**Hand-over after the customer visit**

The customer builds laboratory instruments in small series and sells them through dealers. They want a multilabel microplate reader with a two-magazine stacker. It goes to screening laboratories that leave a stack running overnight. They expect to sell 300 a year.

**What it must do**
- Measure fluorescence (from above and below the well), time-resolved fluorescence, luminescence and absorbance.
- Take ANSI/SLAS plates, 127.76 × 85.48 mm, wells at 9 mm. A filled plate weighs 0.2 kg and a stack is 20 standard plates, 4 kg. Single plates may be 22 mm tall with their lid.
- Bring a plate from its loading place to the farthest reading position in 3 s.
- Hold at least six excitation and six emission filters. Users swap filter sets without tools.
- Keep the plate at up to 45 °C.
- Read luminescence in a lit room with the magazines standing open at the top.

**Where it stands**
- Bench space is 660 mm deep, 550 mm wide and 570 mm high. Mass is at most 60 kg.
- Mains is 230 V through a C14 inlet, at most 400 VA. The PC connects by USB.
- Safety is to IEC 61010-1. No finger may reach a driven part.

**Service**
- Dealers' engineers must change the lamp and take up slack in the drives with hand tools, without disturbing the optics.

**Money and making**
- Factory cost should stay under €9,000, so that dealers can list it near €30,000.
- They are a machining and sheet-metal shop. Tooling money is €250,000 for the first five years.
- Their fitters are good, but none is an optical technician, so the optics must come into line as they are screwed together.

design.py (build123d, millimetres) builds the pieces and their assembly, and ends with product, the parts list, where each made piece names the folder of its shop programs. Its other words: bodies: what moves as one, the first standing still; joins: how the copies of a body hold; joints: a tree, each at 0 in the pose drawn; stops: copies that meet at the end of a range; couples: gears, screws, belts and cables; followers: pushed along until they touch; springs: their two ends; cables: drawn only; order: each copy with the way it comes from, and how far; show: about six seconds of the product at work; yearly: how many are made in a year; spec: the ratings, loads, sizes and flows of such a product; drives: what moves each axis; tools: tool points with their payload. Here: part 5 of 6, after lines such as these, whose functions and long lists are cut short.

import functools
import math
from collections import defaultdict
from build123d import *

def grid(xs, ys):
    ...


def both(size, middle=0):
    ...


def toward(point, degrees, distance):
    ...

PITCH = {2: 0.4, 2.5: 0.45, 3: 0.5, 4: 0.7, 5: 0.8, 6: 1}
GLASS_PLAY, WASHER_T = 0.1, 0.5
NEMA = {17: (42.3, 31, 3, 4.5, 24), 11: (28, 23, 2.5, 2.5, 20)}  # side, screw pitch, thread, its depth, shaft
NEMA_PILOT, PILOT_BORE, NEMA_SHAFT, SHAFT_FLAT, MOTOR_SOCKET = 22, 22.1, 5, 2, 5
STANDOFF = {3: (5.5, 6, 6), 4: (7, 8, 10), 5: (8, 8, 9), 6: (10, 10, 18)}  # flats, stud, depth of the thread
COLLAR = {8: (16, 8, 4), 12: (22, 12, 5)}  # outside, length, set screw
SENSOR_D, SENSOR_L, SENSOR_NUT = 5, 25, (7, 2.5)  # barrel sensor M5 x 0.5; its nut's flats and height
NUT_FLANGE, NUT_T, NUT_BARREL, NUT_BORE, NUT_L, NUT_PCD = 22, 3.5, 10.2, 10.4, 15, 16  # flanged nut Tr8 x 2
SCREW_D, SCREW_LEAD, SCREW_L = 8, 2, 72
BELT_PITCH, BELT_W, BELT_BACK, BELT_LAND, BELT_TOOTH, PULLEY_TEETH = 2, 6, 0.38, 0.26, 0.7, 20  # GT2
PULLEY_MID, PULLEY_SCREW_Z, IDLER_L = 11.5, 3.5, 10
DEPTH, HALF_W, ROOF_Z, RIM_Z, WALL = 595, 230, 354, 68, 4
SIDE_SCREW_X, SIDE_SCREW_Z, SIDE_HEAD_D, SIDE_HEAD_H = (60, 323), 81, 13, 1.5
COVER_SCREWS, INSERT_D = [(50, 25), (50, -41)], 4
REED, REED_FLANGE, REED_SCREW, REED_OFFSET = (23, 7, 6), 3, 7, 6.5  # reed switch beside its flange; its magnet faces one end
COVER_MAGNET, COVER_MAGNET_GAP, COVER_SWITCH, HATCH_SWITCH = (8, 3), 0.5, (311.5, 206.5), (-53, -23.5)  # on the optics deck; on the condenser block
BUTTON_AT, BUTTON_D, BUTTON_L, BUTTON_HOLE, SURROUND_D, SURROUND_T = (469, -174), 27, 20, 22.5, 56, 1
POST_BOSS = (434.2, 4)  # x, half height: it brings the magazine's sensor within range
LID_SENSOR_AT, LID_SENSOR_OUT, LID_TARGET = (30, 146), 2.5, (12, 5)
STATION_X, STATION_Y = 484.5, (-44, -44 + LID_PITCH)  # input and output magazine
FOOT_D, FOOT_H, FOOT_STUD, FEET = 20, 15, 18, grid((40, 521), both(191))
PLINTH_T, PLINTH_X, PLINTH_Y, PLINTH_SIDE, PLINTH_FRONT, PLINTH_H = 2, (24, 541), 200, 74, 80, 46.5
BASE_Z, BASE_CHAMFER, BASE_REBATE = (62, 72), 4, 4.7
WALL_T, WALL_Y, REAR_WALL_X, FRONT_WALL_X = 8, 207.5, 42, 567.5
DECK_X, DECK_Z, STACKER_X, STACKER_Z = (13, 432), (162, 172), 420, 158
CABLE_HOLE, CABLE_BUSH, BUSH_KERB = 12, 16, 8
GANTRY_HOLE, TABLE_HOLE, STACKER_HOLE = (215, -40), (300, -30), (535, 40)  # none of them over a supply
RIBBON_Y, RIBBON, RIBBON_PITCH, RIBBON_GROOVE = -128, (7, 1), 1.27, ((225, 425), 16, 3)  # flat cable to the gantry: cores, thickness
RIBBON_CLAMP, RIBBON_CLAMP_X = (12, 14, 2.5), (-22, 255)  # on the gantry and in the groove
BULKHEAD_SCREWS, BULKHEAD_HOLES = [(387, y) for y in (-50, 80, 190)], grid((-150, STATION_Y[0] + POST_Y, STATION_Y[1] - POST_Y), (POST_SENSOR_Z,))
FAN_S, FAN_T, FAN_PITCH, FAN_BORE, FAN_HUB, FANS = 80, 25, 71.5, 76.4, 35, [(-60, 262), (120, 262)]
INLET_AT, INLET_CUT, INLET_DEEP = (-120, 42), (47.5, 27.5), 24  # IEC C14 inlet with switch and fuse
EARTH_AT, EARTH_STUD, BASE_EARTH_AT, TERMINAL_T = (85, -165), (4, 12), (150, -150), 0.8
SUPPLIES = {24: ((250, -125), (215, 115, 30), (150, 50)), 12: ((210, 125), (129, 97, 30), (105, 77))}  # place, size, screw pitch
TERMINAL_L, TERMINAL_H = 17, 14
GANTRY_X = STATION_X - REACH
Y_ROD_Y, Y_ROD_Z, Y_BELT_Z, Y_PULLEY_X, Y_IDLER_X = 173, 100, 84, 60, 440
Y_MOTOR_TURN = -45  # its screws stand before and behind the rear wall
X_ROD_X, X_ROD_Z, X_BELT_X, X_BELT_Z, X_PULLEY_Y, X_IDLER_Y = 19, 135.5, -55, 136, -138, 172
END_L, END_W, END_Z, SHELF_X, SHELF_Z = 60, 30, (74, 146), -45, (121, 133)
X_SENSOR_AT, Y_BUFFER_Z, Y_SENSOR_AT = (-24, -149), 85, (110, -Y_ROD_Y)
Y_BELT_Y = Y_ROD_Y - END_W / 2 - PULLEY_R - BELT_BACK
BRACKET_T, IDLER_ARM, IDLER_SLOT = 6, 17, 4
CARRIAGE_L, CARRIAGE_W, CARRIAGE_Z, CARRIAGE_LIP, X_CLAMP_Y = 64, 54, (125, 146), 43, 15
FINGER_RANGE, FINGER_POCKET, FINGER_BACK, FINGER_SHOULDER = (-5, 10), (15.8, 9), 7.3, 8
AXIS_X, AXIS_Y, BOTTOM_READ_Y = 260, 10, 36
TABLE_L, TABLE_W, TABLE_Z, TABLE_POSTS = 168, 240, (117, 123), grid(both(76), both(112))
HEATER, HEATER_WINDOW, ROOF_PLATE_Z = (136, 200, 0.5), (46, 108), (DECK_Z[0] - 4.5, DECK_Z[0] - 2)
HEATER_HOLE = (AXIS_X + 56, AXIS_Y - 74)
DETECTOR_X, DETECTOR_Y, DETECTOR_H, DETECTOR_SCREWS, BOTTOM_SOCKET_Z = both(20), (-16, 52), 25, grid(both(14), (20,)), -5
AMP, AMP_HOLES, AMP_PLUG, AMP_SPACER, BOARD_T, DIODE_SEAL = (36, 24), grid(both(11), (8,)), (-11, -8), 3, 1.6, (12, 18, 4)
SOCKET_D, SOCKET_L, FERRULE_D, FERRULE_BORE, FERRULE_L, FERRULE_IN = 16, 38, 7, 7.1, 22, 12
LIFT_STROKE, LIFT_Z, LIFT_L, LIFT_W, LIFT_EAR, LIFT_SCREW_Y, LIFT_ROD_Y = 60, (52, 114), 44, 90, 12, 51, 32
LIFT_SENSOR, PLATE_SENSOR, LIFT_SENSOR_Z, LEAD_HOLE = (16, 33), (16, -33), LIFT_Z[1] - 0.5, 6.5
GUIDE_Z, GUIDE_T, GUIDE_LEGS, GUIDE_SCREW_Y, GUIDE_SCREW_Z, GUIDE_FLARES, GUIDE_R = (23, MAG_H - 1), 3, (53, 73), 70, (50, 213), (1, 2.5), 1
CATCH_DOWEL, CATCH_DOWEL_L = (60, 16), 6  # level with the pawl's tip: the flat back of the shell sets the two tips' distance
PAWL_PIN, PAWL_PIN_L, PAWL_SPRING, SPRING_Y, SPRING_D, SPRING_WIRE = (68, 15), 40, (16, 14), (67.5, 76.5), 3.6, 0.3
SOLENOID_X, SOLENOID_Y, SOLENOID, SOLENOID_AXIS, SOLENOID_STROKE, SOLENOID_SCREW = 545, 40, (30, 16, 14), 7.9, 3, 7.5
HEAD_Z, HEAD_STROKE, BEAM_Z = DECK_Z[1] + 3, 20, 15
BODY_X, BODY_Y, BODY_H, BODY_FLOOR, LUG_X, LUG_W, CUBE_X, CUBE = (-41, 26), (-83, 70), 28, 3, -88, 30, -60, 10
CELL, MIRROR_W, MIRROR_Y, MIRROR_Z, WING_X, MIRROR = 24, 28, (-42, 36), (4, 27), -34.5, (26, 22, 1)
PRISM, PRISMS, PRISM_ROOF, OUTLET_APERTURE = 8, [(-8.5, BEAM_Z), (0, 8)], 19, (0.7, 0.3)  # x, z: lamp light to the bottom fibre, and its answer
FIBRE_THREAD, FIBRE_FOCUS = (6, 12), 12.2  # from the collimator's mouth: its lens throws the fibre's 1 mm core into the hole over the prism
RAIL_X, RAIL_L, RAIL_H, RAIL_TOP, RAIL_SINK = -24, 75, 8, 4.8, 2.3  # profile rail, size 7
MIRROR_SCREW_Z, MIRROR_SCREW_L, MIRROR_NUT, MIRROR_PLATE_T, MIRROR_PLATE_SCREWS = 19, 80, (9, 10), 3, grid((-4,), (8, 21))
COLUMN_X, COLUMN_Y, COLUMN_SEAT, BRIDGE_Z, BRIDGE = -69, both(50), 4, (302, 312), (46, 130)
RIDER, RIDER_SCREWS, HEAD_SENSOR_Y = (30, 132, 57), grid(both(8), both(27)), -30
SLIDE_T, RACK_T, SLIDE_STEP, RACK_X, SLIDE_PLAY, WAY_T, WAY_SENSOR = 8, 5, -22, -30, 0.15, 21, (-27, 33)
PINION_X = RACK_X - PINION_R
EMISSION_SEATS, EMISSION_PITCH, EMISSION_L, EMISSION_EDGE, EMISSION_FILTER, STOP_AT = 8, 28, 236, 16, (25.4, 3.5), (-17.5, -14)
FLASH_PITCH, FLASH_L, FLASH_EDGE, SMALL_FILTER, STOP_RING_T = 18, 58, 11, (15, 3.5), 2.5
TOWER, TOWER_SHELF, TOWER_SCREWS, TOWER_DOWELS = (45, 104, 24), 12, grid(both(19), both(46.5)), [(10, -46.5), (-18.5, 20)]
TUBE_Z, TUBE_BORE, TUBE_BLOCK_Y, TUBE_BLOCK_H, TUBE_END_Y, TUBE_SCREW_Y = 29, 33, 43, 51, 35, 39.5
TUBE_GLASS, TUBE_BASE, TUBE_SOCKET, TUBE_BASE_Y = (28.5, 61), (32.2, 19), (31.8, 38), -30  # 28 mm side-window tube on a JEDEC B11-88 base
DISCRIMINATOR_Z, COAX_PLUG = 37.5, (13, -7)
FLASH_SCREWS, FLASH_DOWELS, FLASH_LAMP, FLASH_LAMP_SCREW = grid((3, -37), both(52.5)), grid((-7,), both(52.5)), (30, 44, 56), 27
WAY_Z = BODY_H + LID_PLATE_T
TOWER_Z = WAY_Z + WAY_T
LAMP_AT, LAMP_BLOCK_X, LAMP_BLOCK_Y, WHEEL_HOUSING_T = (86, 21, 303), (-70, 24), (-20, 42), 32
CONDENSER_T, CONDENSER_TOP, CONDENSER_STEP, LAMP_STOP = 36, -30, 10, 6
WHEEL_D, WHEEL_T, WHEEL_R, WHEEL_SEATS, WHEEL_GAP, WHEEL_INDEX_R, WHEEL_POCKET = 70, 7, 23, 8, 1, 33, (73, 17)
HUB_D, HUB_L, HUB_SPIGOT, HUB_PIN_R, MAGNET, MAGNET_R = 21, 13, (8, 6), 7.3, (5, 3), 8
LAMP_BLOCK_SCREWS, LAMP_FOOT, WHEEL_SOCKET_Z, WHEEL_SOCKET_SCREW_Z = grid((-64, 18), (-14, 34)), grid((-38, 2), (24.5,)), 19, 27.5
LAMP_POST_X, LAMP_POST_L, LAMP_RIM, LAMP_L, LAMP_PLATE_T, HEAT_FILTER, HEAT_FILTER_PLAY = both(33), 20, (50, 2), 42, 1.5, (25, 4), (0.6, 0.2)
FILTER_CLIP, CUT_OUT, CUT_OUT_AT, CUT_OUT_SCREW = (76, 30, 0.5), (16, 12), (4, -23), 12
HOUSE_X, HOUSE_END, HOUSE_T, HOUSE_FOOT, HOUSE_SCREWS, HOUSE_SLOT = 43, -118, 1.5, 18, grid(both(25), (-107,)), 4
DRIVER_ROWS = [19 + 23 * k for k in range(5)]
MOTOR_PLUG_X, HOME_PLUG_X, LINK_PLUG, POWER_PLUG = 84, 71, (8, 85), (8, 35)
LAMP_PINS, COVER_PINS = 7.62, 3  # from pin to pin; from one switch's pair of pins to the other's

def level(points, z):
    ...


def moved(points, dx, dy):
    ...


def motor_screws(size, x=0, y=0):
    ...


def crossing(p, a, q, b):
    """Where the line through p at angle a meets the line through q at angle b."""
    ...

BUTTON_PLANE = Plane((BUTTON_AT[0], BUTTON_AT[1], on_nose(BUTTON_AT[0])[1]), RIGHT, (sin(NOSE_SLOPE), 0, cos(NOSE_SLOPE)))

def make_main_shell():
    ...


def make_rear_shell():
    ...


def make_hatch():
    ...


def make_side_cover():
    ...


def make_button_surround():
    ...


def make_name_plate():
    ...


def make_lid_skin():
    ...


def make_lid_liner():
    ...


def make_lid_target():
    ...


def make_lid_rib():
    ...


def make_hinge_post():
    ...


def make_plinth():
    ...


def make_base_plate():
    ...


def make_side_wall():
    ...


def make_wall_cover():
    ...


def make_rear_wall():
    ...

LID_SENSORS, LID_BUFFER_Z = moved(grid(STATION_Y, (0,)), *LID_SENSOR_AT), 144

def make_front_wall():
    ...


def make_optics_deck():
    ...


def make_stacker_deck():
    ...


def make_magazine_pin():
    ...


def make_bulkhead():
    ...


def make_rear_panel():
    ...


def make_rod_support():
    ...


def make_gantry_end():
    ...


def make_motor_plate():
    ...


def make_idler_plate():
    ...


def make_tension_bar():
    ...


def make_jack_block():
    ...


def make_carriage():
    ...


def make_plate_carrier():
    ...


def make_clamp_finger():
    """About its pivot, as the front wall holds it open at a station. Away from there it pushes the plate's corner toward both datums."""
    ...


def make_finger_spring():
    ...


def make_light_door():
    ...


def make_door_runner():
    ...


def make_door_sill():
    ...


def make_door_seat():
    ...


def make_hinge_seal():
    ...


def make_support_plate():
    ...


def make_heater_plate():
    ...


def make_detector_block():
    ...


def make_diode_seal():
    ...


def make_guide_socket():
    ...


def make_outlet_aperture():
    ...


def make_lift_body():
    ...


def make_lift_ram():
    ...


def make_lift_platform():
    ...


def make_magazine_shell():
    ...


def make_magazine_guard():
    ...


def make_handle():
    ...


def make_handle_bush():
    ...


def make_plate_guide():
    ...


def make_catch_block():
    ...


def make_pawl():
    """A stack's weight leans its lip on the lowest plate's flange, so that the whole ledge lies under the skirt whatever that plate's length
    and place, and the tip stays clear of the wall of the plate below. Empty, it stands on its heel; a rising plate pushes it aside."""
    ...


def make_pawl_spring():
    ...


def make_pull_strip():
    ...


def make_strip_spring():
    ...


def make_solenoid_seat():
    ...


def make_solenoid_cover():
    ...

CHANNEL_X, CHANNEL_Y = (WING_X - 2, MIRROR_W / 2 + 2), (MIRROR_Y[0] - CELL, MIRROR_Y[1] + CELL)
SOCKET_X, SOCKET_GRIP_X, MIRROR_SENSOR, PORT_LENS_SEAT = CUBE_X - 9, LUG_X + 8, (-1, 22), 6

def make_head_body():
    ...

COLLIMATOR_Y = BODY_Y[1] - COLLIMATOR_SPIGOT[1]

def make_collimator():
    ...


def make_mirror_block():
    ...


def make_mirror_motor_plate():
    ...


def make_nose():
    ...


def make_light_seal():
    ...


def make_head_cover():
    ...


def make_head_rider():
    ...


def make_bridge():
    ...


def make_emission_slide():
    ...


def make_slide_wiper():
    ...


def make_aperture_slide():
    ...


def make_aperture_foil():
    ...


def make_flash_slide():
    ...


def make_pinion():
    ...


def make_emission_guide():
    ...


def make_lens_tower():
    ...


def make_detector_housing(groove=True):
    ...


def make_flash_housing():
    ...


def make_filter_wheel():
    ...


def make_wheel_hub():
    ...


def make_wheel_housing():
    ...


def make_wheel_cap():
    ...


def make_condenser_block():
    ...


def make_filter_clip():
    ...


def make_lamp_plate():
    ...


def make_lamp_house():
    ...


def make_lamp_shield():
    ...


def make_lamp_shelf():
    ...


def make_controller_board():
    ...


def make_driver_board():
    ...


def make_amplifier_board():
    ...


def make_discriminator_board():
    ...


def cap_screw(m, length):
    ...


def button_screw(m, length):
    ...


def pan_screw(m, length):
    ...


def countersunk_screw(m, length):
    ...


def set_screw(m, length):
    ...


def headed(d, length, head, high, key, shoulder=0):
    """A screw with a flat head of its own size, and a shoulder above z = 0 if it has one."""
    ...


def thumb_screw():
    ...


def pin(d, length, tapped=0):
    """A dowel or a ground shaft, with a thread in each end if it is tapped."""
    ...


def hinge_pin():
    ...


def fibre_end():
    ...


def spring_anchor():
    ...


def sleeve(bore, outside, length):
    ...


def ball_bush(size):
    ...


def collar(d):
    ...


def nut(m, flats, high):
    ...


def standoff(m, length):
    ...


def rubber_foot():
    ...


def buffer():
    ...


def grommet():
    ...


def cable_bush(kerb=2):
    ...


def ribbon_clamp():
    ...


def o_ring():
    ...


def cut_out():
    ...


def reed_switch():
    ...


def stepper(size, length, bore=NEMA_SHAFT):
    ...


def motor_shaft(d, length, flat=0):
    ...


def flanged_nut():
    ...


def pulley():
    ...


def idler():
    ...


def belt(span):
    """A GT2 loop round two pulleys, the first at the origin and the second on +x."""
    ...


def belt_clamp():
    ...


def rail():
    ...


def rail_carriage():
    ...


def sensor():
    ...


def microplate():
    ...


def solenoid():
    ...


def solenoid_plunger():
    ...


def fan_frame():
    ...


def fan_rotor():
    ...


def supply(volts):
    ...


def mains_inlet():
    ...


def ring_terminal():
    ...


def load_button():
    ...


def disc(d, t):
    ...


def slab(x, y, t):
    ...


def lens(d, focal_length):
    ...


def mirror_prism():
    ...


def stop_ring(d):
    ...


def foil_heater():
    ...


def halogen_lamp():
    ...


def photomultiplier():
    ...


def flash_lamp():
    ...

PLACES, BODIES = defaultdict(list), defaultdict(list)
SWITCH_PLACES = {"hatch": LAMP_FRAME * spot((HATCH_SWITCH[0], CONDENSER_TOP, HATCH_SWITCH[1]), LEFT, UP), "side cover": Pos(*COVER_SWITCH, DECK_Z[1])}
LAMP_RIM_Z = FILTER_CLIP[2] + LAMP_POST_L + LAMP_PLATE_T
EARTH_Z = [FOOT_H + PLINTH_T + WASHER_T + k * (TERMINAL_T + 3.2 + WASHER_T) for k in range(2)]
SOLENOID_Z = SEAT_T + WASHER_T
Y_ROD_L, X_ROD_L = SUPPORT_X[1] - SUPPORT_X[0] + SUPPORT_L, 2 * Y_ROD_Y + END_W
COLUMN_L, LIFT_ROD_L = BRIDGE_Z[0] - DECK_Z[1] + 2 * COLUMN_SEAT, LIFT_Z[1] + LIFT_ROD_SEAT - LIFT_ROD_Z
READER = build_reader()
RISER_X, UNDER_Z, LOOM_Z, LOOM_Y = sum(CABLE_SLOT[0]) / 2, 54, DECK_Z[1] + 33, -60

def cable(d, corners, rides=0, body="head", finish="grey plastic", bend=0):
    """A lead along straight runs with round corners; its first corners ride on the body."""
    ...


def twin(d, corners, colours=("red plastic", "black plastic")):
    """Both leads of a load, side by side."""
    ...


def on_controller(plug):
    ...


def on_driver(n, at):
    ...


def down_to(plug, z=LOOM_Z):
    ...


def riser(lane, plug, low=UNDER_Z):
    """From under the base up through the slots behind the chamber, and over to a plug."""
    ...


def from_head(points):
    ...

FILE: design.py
def lay_cables():
    motor, home = ({axis: on_driver(k // 5, (x, DRIVER_ROWS[k % 5])) for k, axis in enumerate(STEPPER_AXES)} for x in (MOTOR_PLUG_X, HOME_PLUG_X))
    tabs, terminal_z = PLINTH_X[0] - 2 * PLINTH_T + INLET_DEEP, FOOT_H + PLINTH_T + TERMINAL_H - 4
    (inlet_y, inlet_z), (first, second) = INLET_AT, [z + 2.4 for z in EARTH_Z]
    for k, (volts, ((x, y), (length, _, _), _)) in enumerate(SUPPLIES.items()):
        end, lane = x - length / 2, -41 + 6 * k
        cable(5, [(tabs, inlet_y + 10 * k, inlet_z), (100, inlet_y + 10 * k, inlet_z), (110, y - 30 * (1 - k) + 20 * k, terminal_z), (end, y - 30 * (1 - k) + 20 * k, terminal_z)], finish="black rubber")
        twin(2.4, [(end, y + 40 - 70 * k, terminal_z), (120, y + 40 - 70 * k, terminal_z), (90, lane, terminal_z), *riser(lane, on_controller(f"{volts} V"), terminal_z)],
             (("red plastic", "yellow plastic")[k], "black plastic"))
    cable(3, [(tabs, inlet_y - 10, inlet_z), (65, inlet_y - 10, inlet_z), (EARTH_AT[0], inlet_y + 5, first), (EARTH_AT[0], EARTH_AT[1] + 16, first)], finish="green plastic")
    (x, y), z = BASE_EARTH_AT, BASE_Z[0] - WASHER_T - 2.4
    cable(3, [(EARTH_AT[0] + 16, EARTH_AT[1], second), (x - 25, EARTH_AT[1], second), (x - 40, y, 42), (x - 35, y, z), (x - 16, y, z)], finish="green plastic")

    socket_z = BASE_Z[0] - 40 + MOTOR_SOCKET
    socket = (Y_PULLEY_X, Y_BELT_Y), Y_MOTOR_TURN - 90
    cable(3.5, [*level([toward(*socket, 17), crossing(*socket, (RISER_X, 0), 90)], socket_z), *riser(41, motor["plate Y"], socket_z)])
    cable(2.5, [(*Y_SENSOR_AT, END_Z[0] - 1 - SENSOR_L), (*Y_SENSOR_AT, 24), (Y_SENSOR_AT[0] - 40, -24, 24), *riser(-24, home["plate Y"], 24)])
    under, (moving, fixed), (length, _, high) = SHELF_Z[0] - BRACKET_T, RIBBON_CLAMP_X, RIBBON_CLAMP
    socket_z, upper, lower, floor = under - 40 + MOTOR_SOCKET, under - high / 2, BASE_Z[1] - RIBBON_GROOVE[2] + high / 2, BASE_Z[1] + RIBBON[1]
    clamp_x, roll = GANTRY_X + moving, (upper - lower) / 2
    for core in range(RIBBON[0]):  # a flat cable rolls between its clamps: four cores for the motor, three for the sensor
        dy = (core - RIBBON[0] // 2) * RIBBON_PITCH
        y, drop, lane, plug = RIBBON_Y + dy, (GANTRY_HOLE[0] + dy, GANTRY_HOLE[1]), dy - 17, motor if core < 4 else home
        if plug is motor:
            start = [(x, X_PULLEY_Y + dy + 1.5 * RIBBON_PITCH, socket_z) for x in (GANTRY_X + X_BELT_X + 17, clamp_x - 9.5)]
        else:
            start = [(GANTRY_X + X_SENSOR_AT[0], X_SENSOR_AT[1] + dy - 2 * RIBBON_PITCH, h) for h in (CARRIAGE_Z[0] - 1 - SENSOR_L, 90)]
        start += [(clamp_x - 9.5, y, 96), (clamp_x - 9.5, y, upper - 7), (clamp_x - 9.5, y, upper), (clamp_x - 2, y, upper), (clamp_x + length / 2, y, upper)]
        cable(RIBBON[1], [*start, (clamp_x + 2.4 * roll, y, upper), (clamp_x + 2.4 * roll, y, lower), (fixed, y, lower), (fixed - 16, y, lower), (fixed - 24, y, floor), (drop[0], y, floor),
                          (drop[0], drop[1] - 30, floor), (drop[0], drop[1] - 16, floor + BUSH_KERB + 3), (*drop, floor + BUSH_KERB + 3), (*drop, floor), (*drop, UNDER_Z + 7), (*drop, UNDER_Z),
                          (130, lane, UNDER_Z), *riser(lane, plug["plate X"])], len(start), "gantry", bend=roll)
    socket_z, end_z, sensor_x = LIFT_Z[0] - 34 + MOTOR_SOCKET, LIFT_SENSOR_Z - SENSOR_L, FRONT_WALL_X + WALL_T + LID_SENSOR_OUT - SENSOR_L
    for k, y in enumerate(STATION_Y):
        side, lane = 2 * k - 1, 9 + 14 * k
        cable(3.5, [(STATION_X - 17, y, socket_z), (430, y, socket_z), (370, lane, UNDER_Z), *riser(lane, motor[f"lift {k + 1}"])])
        for (dx, dy), way, plug in ((LIFT_SENSOR, lane + 5, home[f"lift {k + 1}"]), (PLATE_SENSOR, (-5, 36.5)[k], on_controller("plates"))):
            x = STATION_X + dx
            cable(2.5, [(x, y + dy, end_z), (x, y + dy, 40), (x, y + 1.6 * dy, 40), (430, y + 1.6 * dy, 40), (370, way, UNDER_Z), *riser(way, plug)])
        drop, (across, z) = (STACKER_HOLE[0], STACKER_HOLE[1] + 2 * side), LID_SENSORS[k]
        cable(2.5, [(sensor_x, across, z), (sensor_x - 8, across, z), (sensor_x - 8, 175, z), (556 + 4 * k, 190, z), (556 + 4 * k, 190, 100),
                    (*drop, 100), (*drop, UNDER_Z), (440, lane + 9, UNDER_Z), *riser(lane + 9, on_controller("lids"))])
    for lay, d, start, dy, lane, plug in ((twin, 1.8, [(AXIS_X + 60, AXIS_Y, TABLE_Z[0] - HEATER[2]), (AXIS_X + 60, AXIS_Y, 100)], -2, -29, "heater 1"),
                                          (cable, 1.6, [(AXIS_X + 56, AXIS_Y, TABLE_Z[0] - HEATER[2]), (AXIS_X + 56, AXIS_Y, 100)], -4.5, -32, "heater 1"),  # thermistor
                                          (cable, 3, [*[(AXIS_X + AMP_PLUG[0], AXIS_Y + AMP_PLUG[1], h) for h in (TABLE_Z[0] - DETECTOR_H - AMP_SPACER - BOARD_T, 76)], (TABLE_HOLE[0] - 20, TABLE_HOLE[1] + 2, 100)], 2, -9, "amplifier 1")):
        drop = (TABLE_HOLE[0], TABLE_HOLE[1] + dy)
        lay(d, [*start, (*drop, 100), (*drop, UNDER_Z), (240, lane, UNDER_Z), *riser(lane, on_controller(plug))])
    for lay, d, dx in ((twin, 1.8, -1.5), (cable, 1.6, 2.5)):  # upper heater and its thermistor
        x, y = HEATER_HOLE[0] + dx, HEATER_HOLE[1]
        lay(d, [(x, y, ROOF_PLATE_Z[1] + HEATER[2]), (x, y, LOOM_Z), (x, -125 - dx, LOOM_Z), (150, -125 - dx, LOOM_Z), *down_to(on_controller("heater 2"))])

    for n in range(2):
        for d, plug, at, z in ((3.5, f"power {n + 1}", POWER_PLUG, LOOM_Z - 4), (2, f"link {n + 1}", LINK_PLUG, LOOM_Z - 8)):
            a, b = on_controller(plug), on_driver(n, at)
            cable(d, [*down_to(a, z)[::-1], *[(200, b[1], z)] * n, *down_to(b, z)])
    for n, (y, z) in enumerate(FANS, 1):
        x = DECK_X[0] + 4 * n
        twin(1.2, [(x, y, z - FAN_S / 2), (x, y, LOOM_Z), *[(x, LOOM_Y, LOOM_Z)] * (n - 1), *down_to(on_controller(f"fan {n}"))])
    x, y, z = LAMP_AT
    base, outside, switch = y - CONDENSER_T - LAMP_RIM_Z - LAMP_L, y + HOUSE_END - 20, (x + HOUSE_X + CUT_OUT[1] + 1, y + CUT_OUT_AT[1], z - CUT_OUT_AT[0])
    tabs, beside = [(switch[0], switch[1] + dy, switch[2]) for dy in both(4.5)], switch[0] + 14  # the lamp's live lead runs through its cut-out
    live, switched = moved(grid(both(LAMP_PINS / 2), (0,)), *on_controller("lamp"))
    for corners in ([(x - 2.5, base, z), (x - 2.5, outside, z), (x - 2.5, outside, 235), *down_to(switched, 235)],
                    [(x + 2.5, base, z), (x + 2.5, outside, z), (beside, outside, z), (beside, *tabs[0][1:]), tabs[0]],
                    [tabs[1], (beside + 4, *tabs[1][1:]), (beside + 4, tabs[1][1], 230), (beside + 4, LOOM_Y, 230), *down_to(live, 230)]):
        cable(2.4, corners, finish="white plastic")
    motor_y, sensor_at = y + WHEEL_HOUSING_T + 45 - MOTOR_SOCKET, (x - WHEEL_R - WHEEL_INDEX_R, y + WHEEL_POCKET[1] + SENSOR_L)
    for d, start, low, plug in ((3.5, [(x - WHEEL_R, motor_y, z - 10), (x - WHEEL_R, motor_y, 245), (170, motor_y, 245)], 245, motor),
                                (2.5, [(*sensor_at, z), (sensor_at[0], 75, z), (sensor_at[0], 75, 240), (165, 75, 240)], 240, home)):
        cable(d, [*start, (start[-1][0], -100, low), *down_to(plug["filter wheel"], low)])
    x, z = AXIS_X + COLUMN_X, BRIDGE_Z[1] + 34 - MOTOR_SOCKET
    cable(3.5, [(x, AXIS_Y - 17, z), (x, -130, z), (330, -170, 270), *down_to(motor["head"], 270)])
    y, z = AXIS_Y + HEAD_SENSOR_Y, BRIDGE_Z[0] - COLLAR[12][1] + 1 + SENSOR_L
    cable(2.5, [(x, y, z), (x, y, z + 15), (x, -130, z + 15), (320, -170, 262), *down_to(home["head"], 262)])

    flash_x, flash_z, top = BODY_X[1] + WAY_T, BEAM_Z - PINION_X, TOWER_Z + TOWER[2]
    way_x, way_y = WAY_SENSOR
    sensor_end, socket_y, board_y = RACK_T + 1 + SENSOR_L, TUBE_BASE[1] + TUBE_SOCKET[1] - TUBE_BASE_Y, -TUBE_BLOCK_Y - AMP_SPACER - BOARD_T
    amp_y, amp_z, counter_z, coax_z = LUG_W / 2 + AMP_SPACER + BOARD_T, BEAM_Z + AMP_PLUG[1], top + DISCRIMINATOR_Z + AMP_PLUG[1], top + DISCRIMINATOR_Z + COAX_PLUG[1]
    for d, run, plug in (
            (3.5, [(PINION_X, -10, TOWER_Z + 45 - MOTOR_SOCKET), (PINION_X, -110, TOWER_Z + 45 - MOTOR_SOCKET)], motor["emission slide"]),
            (2.5, [(way_x, way_y, WAY_Z + sensor_end), (way_x, way_y, 122), (way_x, -110, 122)], home["emission slide"]),
            (3.5, [(-PINION_X, -10, top + WAY_T + 32 - MOTOR_SOCKET), (-PINION_X, -80, top + WAY_T + 32 - MOTOR_SOCKET), (-PINION_X, -80, 85)], motor["aperture slide"]),
            (2.5, [(-way_x, -way_y, top + sensor_end), (-way_x, -way_y, 125), (-way_x, -85, 125), (-way_x, -85, 75)], home["aperture slide"]),
            (3.5, [(flash_x + 32 - MOTOR_SOCKET, -10, flash_z), (flash_x + 32 - MOTOR_SOCKET, -50, flash_z), (flash_x + 32 - MOTOR_SOCKET, -50, 90)], motor["flash slide"]),
            (2.5, [(BODY_X[1] + sensor_end, way_y, BEAM_Z - way_x), (88, way_y, BEAM_Z - way_x), (88, -45, BEAM_Z - way_x), (88, -45, 80)], home["flash slide"]),
            (3.5, [(RAIL_X + 10, BODY_Y[0] - MIRROR_PLATE_T - 32 + MOTOR_SOCKET, MIRROR_SCREW_Z), (24, BODY_Y[0] - MIRROR_PLATE_T - 32 + MOTOR_SOCKET, MIRROR_SCREW_Z), (24, BODY_Y[0] - MIRROR_PLATE_T - 32 + MOTOR_SOCKET, 65)], motor["mirror block"]),
            (2.5, [(MIRROR_SENSOR[0], CHANNEL_Y[1] + 1 + SENSOR_L, MIRROR_SENSOR[1]), (MIRROR_SENSOR[0], 105, MIRROR_SENSOR[1]), (110, 105, MIRROR_SENSOR[1]), (110, 105, 55), (110, -50, 55)], home["mirror block"]),
            (4, [(0, socket_y, top + TUBE_Z), (0, 115, top + TUBE_Z), (-104, 115, 58), (-104, -50, 58)], on_controller("tube")),
            (3, [(-AMP_PLUG[0], board_y, counter_z), (-AMP_PLUG[0], -95, counter_z), (-AMP_PLUG[0], -95, 72)], on_controller("counter")),
            (3, [(CUBE_X - AMP_PLUG[0], -amp_y, amp_z), (CUBE_X - AMP_PLUG[0], -33, amp_z), (-93, -33, amp_z), (-93, -33, 43), (-93, -75, 43)], on_controller("amplifier 3")),
            (3, [(CUBE_X + AMP_PLUG[0], amp_y, amp_z), (CUBE_X + AMP_PLUG[0], 33, amp_z), (-98, 33, amp_z), (-98, 33, 48), (-98, -70, 48)], on_controller("amplifier 2"))):
        run = from_head(run)
        cable(d, [*run, *down_to(plug, run[-1][2])], len(run))
    x, over = -COAX_PLUG[0], top + TUBE_BLOCK_H + 7
    run = from_head([(x, socket_y, top + TUBE_Z), (x, socket_y + 12, top + TUBE_Z), (x, socket_y + 12, over), (x, board_y - 16, over), (x, board_y - 16, coax_z), (x, board_y, coax_z)])
    cable(2.5, run, len(run), finish="black rubber")  # the anode's coaxial lead
    run = from_head([(flash_x + FLASH_LAMP[2] - 10, -FLASH_LAMP[1] / 2, BEAM_Z), (flash_x + FLASH_LAMP[2] - 10, -70, BEAM_Z), (flash_x + FLASH_LAMP[2] - 10, -70, 45)])
    cable(4, [*run, (300, -132, LOOM_Z), (150, -132, LOOM_Z), *down_to(on_controller("flash"))], len(run))

    (front_y, z), *inner = BULKHEAD_HOLES
    button = BUTTON_PLANE.from_local_coords((0, 0, SURROUND_T - BUTTON_L))
    twin(1.2, [button, button - BUTTON_PLANE.z_dir * 18, (430, front_y - 2.5, z), (385, front_y - 2.5, z), (378, -140, LOOM_Z), (150, -140, LOOM_Z), *down_to(on_controller("button"))])
    for n, y in enumerate(both(SOLENOID_Y, STATION_Y[0]), 1):
        x, low, dz = SOLENOID_X + SOLENOID[1] / 2, DECK_Z[0] + SOLENOID_Z + 4 * n, 3 * n - 4.5
        twin(1.2, [(x, y, low), (x + 11, y, low), (x + 11, -140, low), (430, front_y + 1.5, z + dz), (385, front_y + 1.5, z + dz), (378, -135, LOOM_Z + dz), (150, -135, LOOM_Z + dz),
                  *down_to(on_controller(f"solenoid {n}"), LOOM_Z + dz)])
    for y, z in inner:
        cable(2.5, [(POST_BOSS[0] - SENSOR_L, y, z), (381, y, z), (381, y, 232), (381, -100, 232), (330, -145, LOOM_Z), (150, -145, LOOM_Z), *down_to(on_controller("magazines"))])
    cover_pins, hatch_pins = moved(grid((0,), both(COVER_PINS / 2)), *on_controller("covers"))
    x, y, z = (SWITCH_PLACES["hatch"] * Pos(-REED[0] / 2, REED[1], REED[2] / 2)).position
    twin(1.2, [(x, y, z), (x, hatch_pins[1], z), (x, hatch_pins[1], 250), *down_to(hatch_pins, 250)])
    x, y, z = (SWITCH_PLACES["side cover"] * Pos(REED[0] / 2, REED[1], REED[2] / 2)).position
    twin(1.2, [(x, y, z), (374, y, z), (374, -35, z), (374, -65, LOOM_Z), (374, -150, LOOM_Z), (150, -150, LOOM_Z), *down_to(cover_pins)])

    x, y, z = LAMP_AT
    outlet = from_head([(SOCKET_X - SOCKET_L + FERRULE_IN - FERRULE_L - OUTLET_APERTURE[1], 0, BEAM_Z)])[0]
    cable(6, [outlet, (x, *outlet[1:]), (x, 205, outlet[2] - 6), (x, 205, z), (x, y + WHEEL_SOCKET_Z + SOCKET_L - FERRULE_IN + FERRULE_L, z)], 1, finish="black rubber", bend=60)  # liquid light guide
    y = AXIS_Y + BOTTOM_READ_Y
    for port, side in zip(from_head([(x, COLLIMATOR_Y + FIBRE_FOCUS + FERRULE_L, z) for x, z in PRISMS]), both(1.5)):  # the legs of the fibre for reading from below
        cable(3, [port, (port[0], 140 + side, port[2]), (100, 140 + side, LOOM_Z), (RISER_X, 100, LOOM_Z + side), (RISER_X, side, LOOM_Z), (RISER_X, side, 35), (AXIS_X, y + side, 35),
                  (AXIS_X, y + side, TABLE_Z[0] + BOTTOM_SOCKET_Z - SOCKET_L + FERRULE_IN - FERRULE_L)], 2, finish="black rubber", bend=25)


STEPPER_AXES = ["plate Y", "plate X", "lift 1", "lift 2", "filter wheel", "head", "emission slide", "mirror block", "aperture slide", "flash slide"]
lay_cables()


if __name__ == "__main__":
    assembly = Compound(children=[
        *[at * make_base_plate() for at in PLACES["Base plate"]],  # Base plate
        *[at * make_rod_support() for at in PLACES["Rod support"]],  # Rod support
        *[at * make_idler_plate() for at in PLACES["Idler plate"]],  # Idler plate
        *[at * make_tension_bar() for at in PLACES["Tension bar"]],  # Tension bar
        *[at * make_jack_block() for at in PLACES["Jack block"]],  # Jack block
        *[at * make_lift_body() for at in PLACES["Lift body"]],  # Lift body
        *[at * make_lift_ram() for at in PLACES["Lift ram"]],  # Lift ram
        *[at * make_lift_platform() for at in PLACES["Lift platform"]],  # Lift platform
        *[at * make_support_plate() for at in PLACES["Support plate"]],  # Support plate
        *[at * make_detector_block() for at in PLACES["Detector block"]],  # Detector block
        *[at * make_amplifier_board() for at in PLACES["Amplifier board"]],  # Amplifier board
        *[at * make_guide_socket() for at in PLACES["Guide socket"]],  # Guide socket
        *[at * make_gantry_end() for at in PLACES["Gantry end"]],  # Gantry end
        *[at * make_carriage() for at in PLACES["Carriage"]],  # Carriage
        *[at * make_plate_carrier() for at in PLACES["Plate carrier"]],  # Plate carrier
        *[at * make_finger_spring() for at in PLACES["Finger spring"]],  # Finger spring
        *[at * make_clamp_finger() for at in PLACES["Clamp finger"]],  # Clamp finger
        *[at * make_motor_plate() for at in PLACES["Motor plate"]],  # Motor plate
        *[at * make_side_wall() for at in PLACES["Side wall"]],  # Side wall
        *[at * make_rear_wall() for at in PLACES["Rear wall"]],  # Rear wall
        *[at * make_front_wall() for at in PLACES["Front wall"]],  # Front wall
        *[at * make_wall_cover() for at in PLACES["Wall cover"]],  # Wall cover
        *[at * make_plinth() for at in PLACES["Plinth"]],  # Plinth
        *[at * make_stacker_deck() for at in PLACES["Stacker deck"]],  # Stacker deck
        *[at * make_magazine_pin() for at in PLACES["Magazine pin"]],  # Magazine pin
        *[at * make_solenoid_seat() for at in PLACES["Solenoid seat"]],  # Solenoid seat
        *[at * make_solenoid_cover() for at in PLACES["Solenoid cover"]],  # Solenoid cover
        *[at * make_optics_deck() for at in PLACES["Optics deck"]],  # Optics deck
        *[at * make_heater_plate() for at in PLACES["Heater plate"]],  # Heater plate
        *[at * make_controller_board() for at in PLACES["Controller board"]],  # Controller board
        *[at * make_driver_board() for at in PLACES["Driver board"]],  # Driver board
        *[at * make_light_seal() for at in PLACES["Light seal"]],  # Light seal
        *[at * make_head_body() for at in PLACES["Head body"]],  # Head body
        *[at * make_collimator() for at in PLACES["Collimator"]],  # Collimator
        *[at * make_nose() for at in PLACES["Nose"]],  # Nose
        *[at * make_mirror_block() for at in PLACES["Mirror block"]],  # Mirror block
        *[at * make_mirror_motor_plate() for at in PLACES["Mirror motor plate"]],  # Mirror motor plate
        *[at * make_outlet_aperture() for at in PLACES["Outlet aperture"]],  # Outlet aperture
        *[at * make_head_cover() for at in PLACES["Head cover"]],  # Head cover
        *[at * make_head_rider() for at in PLACES["Head rider"]],  # Head rider
        *[at * make_emission_guide() for at in PLACES["Emission guide"]],  # Emission guide
        *[at * make_pinion() for at in PLACES["Pinion"]],  # Pinion
        *[at * make_emission_slide() for at in PLACES["Emission slide"]],  # Emission slide
        *[at * make_slide_wiper() for at in PLACES["Slide wiper"]],  # Slide wiper
        *[at * make_lens_tower() for at in PLACES["Lens tower"]],  # Lens tower
        *[at * make_detector_housing() for at in PLACES["Detector housing"]],  # Detector housing
        *[at * make_aperture_slide() for at in PLACES["Aperture slide"]],  # Aperture slide
        *[at * make_aperture_foil() for at in PLACES["Aperture foil"]],  # Aperture foil
        *[at * make_flash_housing() for at in PLACES["Flash housing"]],  # Flash housing
        *[at * make_flash_slide() for at in PLACES["Flash slide"]],  # Flash slide
        *[at * make_bridge() for at in PLACES["Bridge"]],  # Bridge
        *[at * make_wheel_housing() for at in PLACES["Wheel housing"]],  # Wheel housing
        *[at * make_filter_wheel() for at in PLACES["Filter wheel"]],  # Filter wheel
        *[at * make_condenser_block() for at in PLACES["Condenser block"]],  # Condenser block
        *[at * make_lamp_plate() for at in PLACES["Lamp plate"]],  # Lamp plate
        *[at * make_lamp_shelf() for at in PLACES["Lamp shelf"]],  # Lamp shelf
        *[at * make_lamp_shield() for at in PLACES["Lamp shield"]],  # Lamp shield
        *[at * make_rear_panel() for at in PLACES["Rear panel"]],  # Rear panel
        *[at * make_hinge_post() for at in PLACES["Hinge post"]],  # Hinge post
        *[at * make_bulkhead() for at in PLACES["Bulkhead"]],  # Bulkhead
        *[at * make_main_shell() for at in PLACES["Main shell"]],  # Main shell
        *[at * make_name_plate() for at in PLACES["Name plate"]],  # Name plate
        *[at * make_button_surround() for at in PLACES["Button surround"]],  # Button surround
        *[at * make_rear_shell() for at in PLACES["Rear shell"]],  # Rear shell
        *[at * make_hatch() for at in PLACES["Hatch"]],  # Hatch
        *[at * make_side_cover() for at in PLACES["Side cover"]],  # Side cover
        *[at * make_lid_skin() for at in PLACES["Lid skin"]],  # Lid skin
        *[at * make_lid_liner() for at in PLACES["Lid liner"]],  # Lid liner
        *[at * make_lid_target() for at in PLACES["Lid target"]],  # Lid target
        *[at * make_lid_rib() for at in PLACES["Lid rib"]],  # Lid rib
        *[at * make_magazine_shell() for at in PLACES["Magazine shell"]],  # Magazine shell
        *[at * make_catch_block() for at in PLACES["Catch block"]],  # Catch block
        *[at * make_pawl() for at in PLACES["Pawl"]],  # Pawl
        *[at * make_pawl_spring() for at in PLACES["Pawl spring"]],  # Pawl spring
        *[at * make_plate_guide() for at in PLACES["Plate guide"]],  # Plate guide
        *[at * make_pull_strip() for at in PLACES["Pull strip"]],  # Pull strip
        *[at * make_strip_spring() for at in PLACES["Strip spring"]],  # Strip spring
        *[at * make_magazine_guard() for at in PLACES["Magazine guard"]],  # Magazine guard
        *[at * make_handle() for at in PLACES["Handle"]],  # Handle
        *[at * make_handle_bush() for at in PLACES["Handle bush"]],  # Handle bush
        *[at * make_door_runner() for at in PLACES["Door runner"]],  # Door runner
        *[at * make_door_sill() for at in PLACES["Door sill"]],  # Door sill
        *[at * make_door_seat() for at in PLACES["Door seat"]],  # Door seat
        *[at * make_light_door() for at in PLACES["Light door"]],  # Light door
        *[at * make_hinge_seal() for at in PLACES["Hinge seal"]],  # Hinge seal
        *[at * make_diode_seal() for at in PLACES["Diode seal"]],  # Diode seal
        *[at * make_discriminator_board() for at in PLACES["Discriminator board"]],  # Discriminator board
        *[at * make_wheel_hub() for at in PLACES["Wheel hub"]],  # Wheel hub
        *[at * make_wheel_cap() for at in PLACES["Wheel cap"]],  # Wheel cap
        *[at * make_filter_clip() for at in PLACES["Filter clip"]],  # Filter clip
        *[at * make_lamp_house() for at in PLACES["Lamp house"]],  # Lamp house
        *[at * cable_bush() for at in PLACES["Cable bush"]],  # Cable bush
        *[at * cable_bush(BUSH_KERB) for at in PLACES["Floor bush"]],  # Floor bush
        *[at * ribbon_clamp() for at in PLACES["Ribbon clamp"]],  # Ribbon clamp
        *[at * sleeve(4.3, 8, WASHER_T) for at in PLACES["Toothed washer"]],  # Toothed washer
        *[at * ring_terminal() for at in PLACES["Earth terminal"]],  # Earth terminal
        *[at * stepper(17, 40) for at in PLACES["Belt motor"]],  # Belt motor
        *[at * motor_shaft(NEMA_SHAFT, NEMA[17][4], 15) for at in PLACES["Belt motor shaft"]],  # Belt motor shaft
        *[at * sensor() for at in PLACES["Sensor"]],  # Sensor
        *[at * nut(SENSOR_D, *SENSOR_NUT) for at in PLACES["Sensor nut"]],  # Sensor nut
        *[at * sensor() for at in PLACES["Plate sensor"]],  # Plate sensor
        *[at * buffer() for at in PLACES["Buffer"]],  # Buffer
        *[at * ball_bush("8") for at in PLACES["Ball bush 8"]],  # Ball bush 8
        *[at * stepper(17, 34, SCREW_D) for at in PLACES["Screw motor"]],  # Screw motor
        *[at * motor_shaft(SCREW_D, SCREW_L) for at in PLACES["Screw motor shaft"]],  # Screw motor shaft
        *[at * flanged_nut() for at in PLACES["Lead nut"]],  # Lead nut
        *[at * pin(8, LIFT_ROD_L, 4) for at in PLACES["Lift rod"]],  # Lift rod
        *[at * collar(8) for at in PLACES["Collar 8"]],  # Collar 8
        *[at * foil_heater() for at in PLACES["Foil heater"]],  # Foil heater
        *[at * lens(14, 25) for at in PLACES["Lens 14 f25"]],  # Lens 14 f25
        *[at * disc(15, 2) for at in PLACES["Window"]],  # Window
        *[at * pin(FERRULE_D, FERRULE_L) for at in PLACES["Ferrule"]],  # Ferrule
        *[at * ball_bush("12") for at in PLACES["Ball bush 12"]],  # Ball bush 12
        *[at * headed(3, 4, 7, 2.5, 2, FINGER_SHOULDER) for at in PLACES["Finger screw"]],  # Finger screw
        *[at * pin(8, X_ROD_L) for at in PLACES["X rod"]],  # X rod
        *[at * pulley() for at in PLACES["Pulley"]],  # Pulley
        *[at * sleeve(5.1, 8, IDLER_L) for at in PLACES["Idler bearing"]],  # Idler bearing
        *[at * idler() for at in PLACES["Idler"]],  # Idler
        *[at * belt(X_IDLER_Y - X_PULLEY_Y) for at in PLACES["X belt"]],  # X belt
        *[at * belt_clamp() for at in PLACES["Belt clamp"]],  # Belt clamp
        *[at * pin(12, Y_ROD_L) for at in PLACES["Y rod"]],  # Y rod
        *[at * belt(Y_IDLER_X - Y_PULLEY_X) for at in PLACES["Y belt"]],  # Y belt
        *[at * mains_inlet() for at in PLACES["Mains inlet"]],  # Mains inlet
        *[at * supply(24) for at in PLACES["Supply 24 V"]],  # Supply 24 V
        *[at * supply(12) for at in PLACES["Supply 12 V"]],  # Supply 12 V
        *[at * pin(*EARTH_STUD) for at in PLACES["Earth stud"]],  # Earth stud
        *[at * nut(4, 7, 3.2) for at in PLACES["Nut M4"]],  # Nut M4
        *[at * rubber_foot() for at in PLACES["Foot"]],  # Foot
        *[at * sleeve(3.2, 7, WASHER_T) for at in PLACES["Washer M3"]],  # Washer M3
        *[at * solenoid() for at in PLACES["Solenoid"]],  # Solenoid
        *[at * solenoid_plunger() for at in PLACES["Solenoid plunger"]],  # Solenoid plunger
        *[at * pin(12, COLUMN_L, 5) for at in PLACES["Column"]],  # Column
        *[at * sleeve(3.2, 7, 2) for at in PLACES["Nylon spacer"]],  # Nylon spacer
        *[at * collar(12) for at in PLACES["Collar 12"]],  # Collar 12
        *[at * slab(*MIRROR) for at in PLACES["Mirror"]],  # Mirror
        *[at * mirror_prism() for at in PLACES["Mirror prism"]],  # Mirror prism
        *[at * sleeve(NEMA_SHAFT + 0.1, MIRROR_NUT[0] - 0.05, MIRROR_NUT[1]) for at in PLACES["Mirror nut"]],  # Mirror nut
        *[at * rail() for at in PLACES["Rail"]],  # Rail
        *[at * rail_carriage() for at in PLACES["Rail carriage"]],  # Rail carriage
        *[at * stepper(11, 32) for at in PLACES["Mirror motor"]],  # Mirror motor
        *[at * motor_shaft(NEMA_SHAFT, MIRROR_SCREW_L) for at in PLACES["Mirror motor shaft"]],  # Mirror motor shaft
        *[at * slab(CUBE, CUBE, CUBE) for at in PLACES["Beam splitter"]],  # Beam splitter
        *[at * lens(14, 20) for at in PLACES["Lens 14 f20"]],  # Lens 14 f20
        *[at * lens(6, 10) for at in PLACES["Lens 6 f10"]],  # Lens 6 f10
        *[at * fibre_end() for at in PLACES["Fibre end"]],  # Fibre end
        *[at * lens(20, 60) for at in PLACES["Lens 20 f60"]],  # Lens 20 f60
        *[at * disc(25, 1) for at in PLACES["UV filter"]],  # UV filter
        *[at * lens(25, 70) for at in PLACES["Lens 25 f70"]],  # Lens 25 f70
        *[at * ball_bush("12 long") for at in PLACES["Ball bush 12 long"]],  # Ball bush 12 long
        *[at * lens(25, 40) for at in PLACES["Lens 25 f40"]],  # Lens 25 f40
        *[at * stepper(11, 45) for at in PLACES["Slide motor"]],  # Slide motor
        *[at * motor_shaft(NEMA_SHAFT, NEMA[11][4], 15) for at in PLACES["Slide motor shaft"]],  # Slide motor shaft

        *[at * disc(*EMISSION_FILTER) for at in PLACES["Large filter"]],  # Large filter
        *[at * stop_ring(EMISSION_FILTER[0]) for at in PLACES["Large stop ring"]],  # Large stop ring
        *[at * stepper(11, 32) for at in PLACES["Small motor"]],  # Small motor
        *[at * motor_shaft(NEMA_SHAFT, NEMA[11][4], 15) for at in PLACES["Small motor shaft"]],  # Small motor shaft
        *[at * photomultiplier() for at in PLACES["Photomultiplier"]],  # Photomultiplier
        *[at * o_ring() for at in PLACES["Tube seal"]],  # Tube seal
        *[at * lens(20, 30) for at in PLACES["Lens 20 f30"]],  # Lens 20 f30
        *[at * flash_lamp() for at in PLACES["Flash lamp"]],  # Flash lamp
        *[at * disc(*SMALL_FILTER) for at in PLACES["Small filter"]],  # Small filter
        *[at * stop_ring(SMALL_FILTER[0]) for at in PLACES["Small stop ring"]],  # Small stop ring
        *[at * disc(*HEAT_FILTER) for at in PLACES["Heat filter"]],  # Heat filter
        *[at * halogen_lamp() for at in PLACES["Halogen lamp"]],  # Halogen lamp
        *[at * cut_out() for at in PLACES["Lamp cut-out"]],  # Lamp cut-out
        *[at * disc(*MAGNET) for at in PLACES["Magnet"]],  # Magnet
        *[at * disc(*COVER_MAGNET) for at in PLACES["Cover magnet"]],  # Cover magnet
        *[at * reed_switch() for at in PLACES["Cover switch"]],  # Cover switch
        *[at * fan_frame() for at in PLACES["Fan"]],  # Fan
        *[at * fan_rotor() for at in PLACES["Fan rotor"]],  # Fan rotor
        *[at * headed(5, 10, 8, 2.5, 2.5) for at in PLACES["Fan screw"]],  # Fan screw
        *[at * grommet() for at in PLACES["Grommet"]],  # Grommet
        *[at * sleeve(3, INSERT_D, -WALL) for at in PLACES["Insert M3"]],  # Insert M3
        *[at * load_button() for at in PLACES["Load button"]],  # Load button
        *[at * nut(22, 27, 3) for at in PLACES["Button nut"]],  # Button nut
        *[at * headed(5, 10, SIDE_HEAD_D, SIDE_HEAD_H, 3) for at in PLACES["Shell screw"]],  # Shell screw
        *[at * thumb_screw() for at in PLACES["Thumb screw"]],  # Thumb screw
        *[at * microplate() for at in PLACES["Microplate"]],  # Microplate
        *[at * pin(3, PAWL_PIN_L) for at in PLACES["Pawl pin"]],  # Pawl pin
        *[at * headed(3, GUIDE_T, 7, 2.5, 2, 2) for at in PLACES["Shoulder screw"]],  # Shoulder screw
        *[at * hinge_pin() for at in PLACES["Hinge pin"]],  # Hinge pin
        *[at * spring_anchor() for at in PLACES["Spring anchor"]],  # Spring anchor
        *[at * button_screw(3, 4) for at in PLACES["Button screw M3x4"]],  # Button screw M3x4
        *[at * button_screw(3, 6) for at in PLACES["Button screw M3x6"]],  # Button screw M3x6
        *[at * button_screw(3, 8) for at in PLACES["Button screw M3x8"]],  # Button screw M3x8
        *[at * button_screw(3, 10) for at in PLACES["Button screw M3x10"]],  # Button screw M3x10
        *[at * button_screw(4, 10) for at in PLACES["Button screw M4x10"]],  # Button screw M4x10
        *[at * button_screw(4, 16) for at in PLACES["Button screw M4x16"]],  # Button screw M4x16
        *[at * button_screw(4, 5) for at in PLACES["Button screw M4x5"]],  # Button screw M4x5
        *[at * button_screw(4, 8) for at in PLACES["Button screw M4x8"]],  # Button screw M4x8
        *[at * cap_screw(2.5, 12) for at in PLACES["Cap screw M2.5x12"]],  # Cap screw M2.5x12
        *[at * cap_screw(2, 5) for at in PLACES["Cap screw M2x5"]],  # Cap screw M2x5
        *[at * cap_screw(2, 8) for at in PLACES["Cap screw M2x8"]],  # Cap screw M2x8
        *[at * cap_screw(3, 10) for at in PLACES["Cap screw M3x10"]],  # Cap screw M3x10
        *[at * cap_screw(3, 12) for at in PLACES["Cap screw M3x12"]],  # Cap screw M3x12
        *[at * cap_screw(3, 20) for at in PLACES["Cap screw M3x20"]],  # Cap screw M3x20
        *[at * cap_screw(3, 25) for at in PLACES["Cap screw M3x25"]],  # Cap screw M3x25
        *[at * cap_screw(3, 50) for at in PLACES["Cap screw M3x50"]],  # Cap screw M3x50
        *[at * cap_screw(3, 6) for at in PLACES["Cap screw M3x6"]],  # Cap screw M3x6
        *[at * cap_screw(4, 10) for at in PLACES["Cap screw M4x10"]],  # Cap screw M4x10
        *[at * cap_screw(4, 12) for at in PLACES["Cap screw M4x12"]],  # Cap screw M4x12
        *[at * cap_screw(4, 16) for at in PLACES["Cap screw M4x16"]],  # Cap screw M4x16
        *[at * cap_screw(4, 40) for at in PLACES["Cap screw M4x40"]],  # Cap screw M4x40
        *[at * cap_screw(5, 12) for at in PLACES["Cap screw M5x12"]],  # Cap screw M5x12
        *[at * cap_screw(5, 16) for at in PLACES["Cap screw M5x16"]],  # Cap screw M5x16
        *[at * cap_screw(5, 25) for at in PLACES["Cap screw M5x25"]],  # Cap screw M5x25
        *[at * countersunk_screw(2.5, 5) for at in PLACES["Countersunk screw M2.5x5"]],  # Countersunk screw M2.5x5
        *[at * countersunk_screw(3, 12) for at in PLACES["Countersunk screw M3x12"]],  # Countersunk screw M3x12
        *[at * countersunk_screw(3, 8) for at in PLACES["Countersunk screw M3x8"]],  # Countersunk screw M3x8
        *[at * countersunk_screw(4, 12) for at in PLACES["Countersunk screw M4x12"]],  # Countersunk screw M4x12
        *[at * countersunk_screw(5, 16) for at in PLACES["Countersunk screw M5x16"]],  # Countersunk screw M5x16
        *[at * pin(3, CATCH_DOWEL_L) for at in PLACES["Dowel 3x6"]],  # Dowel 3x6
        *[at * pin(3, 12) for at in PLACES["Dowel 3x12"]],  # Dowel 3x12
        *[at * pin(3, 20) for at in PLACES["Dowel 3x20"]],  # Dowel 3x20
        *[at * pin(4, 16) for at in PLACES["Dowel 4x16"]],  # Dowel 4x16
        *[at * pin(4, 32) for at in PLACES["Dowel 4x32"]],  # Dowel 4x32
        *[at * pan_screw(5, 8) for at in PLACES["Pan screw M5x8"]],  # Pan screw M5x8
        *[at * set_screw(3, 12) for at in PLACES["Set screw M3x12"]],  # Set screw M3x12
        *[at * set_screw(3, 4) for at in PLACES["Set screw M3x4"]],  # Set screw M3x4
        *[at * set_screw(3, 5) for at in PLACES["Set screw M3x5"]],  # Set screw M3x5
        *[at * set_screw(3, 6) for at in PLACES["Set screw M3x6"]],  # Set screw M3x6
        *[at * set_screw(4, 4) for at in PLACES["Set screw M4x4"]],  # Set screw M4x4
        *[at * set_screw(4, 6) for at in PLACES["Set screw M4x6"]],  # Set screw M4x6
        *[at * set_screw(4, 8) for at in PLACES["Set screw M4x8"]],  # Set screw M4x8
        *[at * set_screw(4, 20) for at in PLACES["Set screw M4x20"]],  # Set screw M4x20
        *[at * set_screw(5, 5) for at in PLACES["Set screw M5x5"]],  # Set screw M5x5
        *[at * sleeve(3.2, 6, 3) for at in PLACES["Spacer M3x3"]],  # Spacer M3x3
        *[at * sleeve(4.2, 8, 2) for at in PLACES["Spacer M4x2"]],  # Spacer M4x2
        *[at * sleeve(5.2, 10, 1) for at in PLACES["Spacer M5x1"]],  # Spacer M5x1
        *[at * sleeve(5.2, 10, 10) for at in PLACES["Spacer M5x10"]],  # Spacer M5x10
        *[at * standoff(3, 8) for at in PLACES["Standoff M3x8"]],  # Standoff M3x8
        *[at * standoff(4, 20) for at in PLACES["Standoff M4x20"]],  # Standoff M4x20
        *[at * standoff(4, 45) for at in PLACES["Standoff M4x45"]],  # Standoff M4x45
        *[at * standoff(5, 10) for at in PLACES["Standoff M5x10"]],  # Standoff M5x10
        *[at * standoff(5, 85) for at in PLACES["Standoff M5x85"]],  # Standoff M5x85
        *[at * standoff(6, 45) for at in PLACES["Standoff M6x45"]],  # Standoff M6x45
    ])


# ---- Product

AL, SHEET_AL, STAINLESS = "aluminium 6061-T6", "aluminium 5052-H32", "stainless steel 304"
WHITE, BLUE, BLACK, BRUSHED = "#dfe0e2 paint", "#7793c2 paint", "black anodised aluminium", "#e2dfd3 aluminium"
MADE = {
    ("ABS V0", WHITE): ["Main shell", "Rear shell", "Side cover"],
    ("ABS", WHITE): ["Lid skin"],
    ("ABS", "black plastic"): ["Lid liner", "Lid rib"],
    ("ABS V0", BLUE): ["Hatch"],
    ("ABS", BLUE): ["Button surround"],
    (SHEET_AL, BLUE): ["Name plate"],
    ("steel DC01", "#2f3133 paint"): ["Plinth", "Bulkhead", "Rear panel", "Wall cover", "Door sill"],
    ("free-cutting steel 11SMnPb30", "zinc steel"): ["Wheel hub"],
    ("mild steel S235", "black paint"): ["Lid target"],
    ("mild steel S235", "#2f3133 paint"): ["Stacker deck", "Side wall", "Rear wall", "Front wall"],
    (AL, WHITE): ["Base plate"],
    (SHEET_AL, BRUSHED): ["Magazine shell", "Magazine guard", "Handle"],
    (SHEET_AL, BLACK): ["Heater plate", "Lamp shelf", "Lamp plate", "Light door", "Solenoid cover"],
    (SHEET_AL, "aluminium"): ["Lamp shield", "Lamp house"],
    (STAINLESS, "stainless steel"): ["Aperture foil", "Outlet aperture", "Filter clip"],
    (STAINLESS, "black paint"): ["Pull strip"],
    ("aluminium 6063-T6", "aluminium"): ["Plate guide"],
    ("brass C360", "brass"): ["Handle bush", "Pinion", "Magazine pin"],
    ("acetal (POM)", "black plastic"): ["Emission slide", "Aperture slide", "Flash slide", "Clamp finger", "Door runner"],
    ("foam", "black foam"): ["Light seal", "Diode seal", "Door seat", "Hinge seal"],
    ("felt", "black felt"): ["Slide wiper"],
    ("spring steel", "steel"): ["Pawl spring", "Finger spring", "Strip spring"],
    ("FR4", "green"): ["Controller board", "Driver board", "Amplifier board", "Discriminator board"],
    (AL, "aluminium"): ["Rod support", "Gantry end", "Motor plate", "Idler plate", "Tension bar", "Jack block", "Carriage", "Lift body", "Lift ram", "Lift platform", "Catch block", "Pawl",
                        "Solenoid seat", "Bridge", "Head rider", "Mirror motor plate"],
    (AL, BLACK): ["Optics deck", "Hinge post", "Plate carrier", "Support plate", "Detector block", "Guide socket", "Head body", "Collimator",
                  "Mirror block", "Nose", "Head cover", "Emission guide", "Lens tower", "Detector housing", "Flash housing", "Filter wheel", "Wheel housing", "Wheel cap", "Condenser block"],
}
STANDARDS = {"Cap screw": "ISO4762", "Button screw": "ISO7380", "Countersunk screw": "ISO10642", "Set screw": "ISO4026", "Pan screw": "ISO7045", "Dowel": "ISO2338", "Nut": "ISO4032",
             "Washer": "ISO7089"}


def thread(male, d, start, end, pitch=None):
    return {"male": male, "d": d, "pitch": pitch or PITCH[d], "from": list(start), "to": list(end)}


def axial(male, d, z0, z1, pitch=None):
    return [thread(male, d, (0, 0, z0), (0, 0, z1), pitch)]


def tapped(points, m, z0, z1):
    return [thread(False, m, (*p, z0), (*p, z1)) for p in points]


def sold(name, material, finish, grams, threads=None, **more):
    return {"bought": name, "material": material, "finish": finish, "grams": grams, **({"threads": threads} if threads else {}), **more}


def sold_motor(piece, name, size, grams, shaft_grams, shaft_threads=None):
    _, _, m, deep, _ = NEMA[size]
    return {piece: sold(name, "laminated steel", "black paint", grams, tapped(motor_screws(size), m, 0, -deep)),
            f"{piece} shaft": sold(name, "stainless steel 303", "ground steel", shaft_grams, shaft_threads)}


def standard(piece):
    """Screws, dowels, nuts, washers, spacers and standoffs are named by their size."""
    kind, size = piece.rsplit(" ", 1)
    if kind in STANDARDS:
        return {"bought": f"{STANDARDS[kind]} {size}"}
    m, length = (int(n) for n in size[1:].split("x"))
    if kind == "Spacer":
        return sold(f"aluminium round spacer M{m} x {length}, plain, outside {2 * m}", "aluminium", "aluminium", round(0.006 * m * m * length, 1))
    flats, stud, deep = STANDOFF[m]
    return sold(f"brass hexagon standoff M{m} x {length} with stud, {flats} across flats", "brass", "brass", round(0.007 * flats ** 2 * length, 1),
                axial(True, m, 0, -stud) + axial(False, m, length, length - deep))


STEEL, GLASS = ("bearing steel", "ground steel"), ("glass", "clear")
BOUGHT = {
    **sold_motor("Belt motor", "hybrid stepper motor NEMA 17 x 40 with D shaft and lead socket, 0.42 N m, 1.7 A", 17, 276, 4),
    **sold_motor("Screw motor", f"lead screw stepper motor 17 x 34, Tr8 x 2, {SCREW_L} long, 120 N, 1.3 A", 17, 214, 26, axial(True, SCREW_D, 3, SCREW_L, SCREW_LEAD)),
    **sold_motor("Slide motor", "hybrid stepper motor NEMA 11 x 45 with D shaft and lead socket, 0.1 N m, 0.67 A", 11, 160, 4),
    **sold_motor("Small motor", "hybrid stepper motor NEMA 11 x 32 with D shaft and lead socket, 0.06 N m, 0.67 A", 11, 106, 4),
    **sold_motor("Mirror motor", f"lead screw stepper motor 11 x 32, Tr5 x 2, {MIRROR_SCREW_L} long", 11, 106, 12, axial(True, 5, 3, MIRROR_SCREW_L, SCREW_LEAD)),
    "Lead nut": sold("flanged lead screw nut Tr8 x 2", "brass", "brass", 14, axial(False, SCREW_D, -NUT_T, NUT_L - NUT_T, SCREW_LEAD)),
    "Mirror nut": sold("round lead screw nut Tr5 x 2, 9 x 10", "phosphor bronze", "brass", 4, axial(False, 5, 0, MIRROR_NUT[1], SCREW_LEAD)),
    "Pulley": sold("timing pulley GT2, 20 teeth, 6 mm belt, bore 5", "aluminium 6061", "aluminium", 6, [thread(False, 3, (2.5, 0, PULLEY_SCREW_Z), (8, 0, PULLEY_SCREW_Z))]),
    "Idler": sold("idler pulley GT2, 20 teeth, on two ball bearings, bore 5", "aluminium 6061", "aluminium", 4),
    "Idler bearing": sold("idler pulley GT2, 20 teeth, on two ball bearings, bore 5", *STEEL, 2),
    **{f"{axis} belt": sold(f"timing belt round-tooth 2 mm, 6 wide, endless, {2 * span + PULLEY_TEETH * BELT_PITCH} long", "rubber", "black rubber", 6, flexible=True)
       for axis, span in (("X", X_IDLER_Y - X_PULLEY_Y), ("Y", Y_IDLER_X - Y_PULLEY_X))},
    "Belt clamp": sold("toothed clamp plate for GT2 belt, 6 wide", "aluminium", "aluminium", 5),
    "Y rod": sold(f"hardened ground shaft 12 h6 x {Y_ROD_L:g}", *STEEL, 327),
    "X rod": sold(f"hardened ground shaft 8 h6 x {X_ROD_L}", *STEEL, 148),
    "Lift rod": sold(f"hardened ground shaft 8 h6 x {LIFT_ROD_L}, both ends tapped M4", *STEEL, 37, axial(False, 4, 0, 12) + axial(False, 4, LIFT_ROD_L, LIFT_ROD_L - 12)),
    "Column": sold(f"hardened ground shaft 12 h6 x {COLUMN_L}, both ends tapped M5", *STEEL, 118, axial(False, 5, 0, 15) + axial(False, 5, COLUMN_L, COLUMN_L - 15)),
    "Ball bush 8": sold("linear ball bush 8 x 15 x 24, standard, 274 N", *STEEL, 16),
    "Ball bush 12": sold("linear ball bush 12 x 21 x 30, standard, 410 N", *STEEL, 32),
    "Ball bush 12 long": sold("linear ball bush 12 x 21 x 57, long, 657 N", *STEEL, 64),
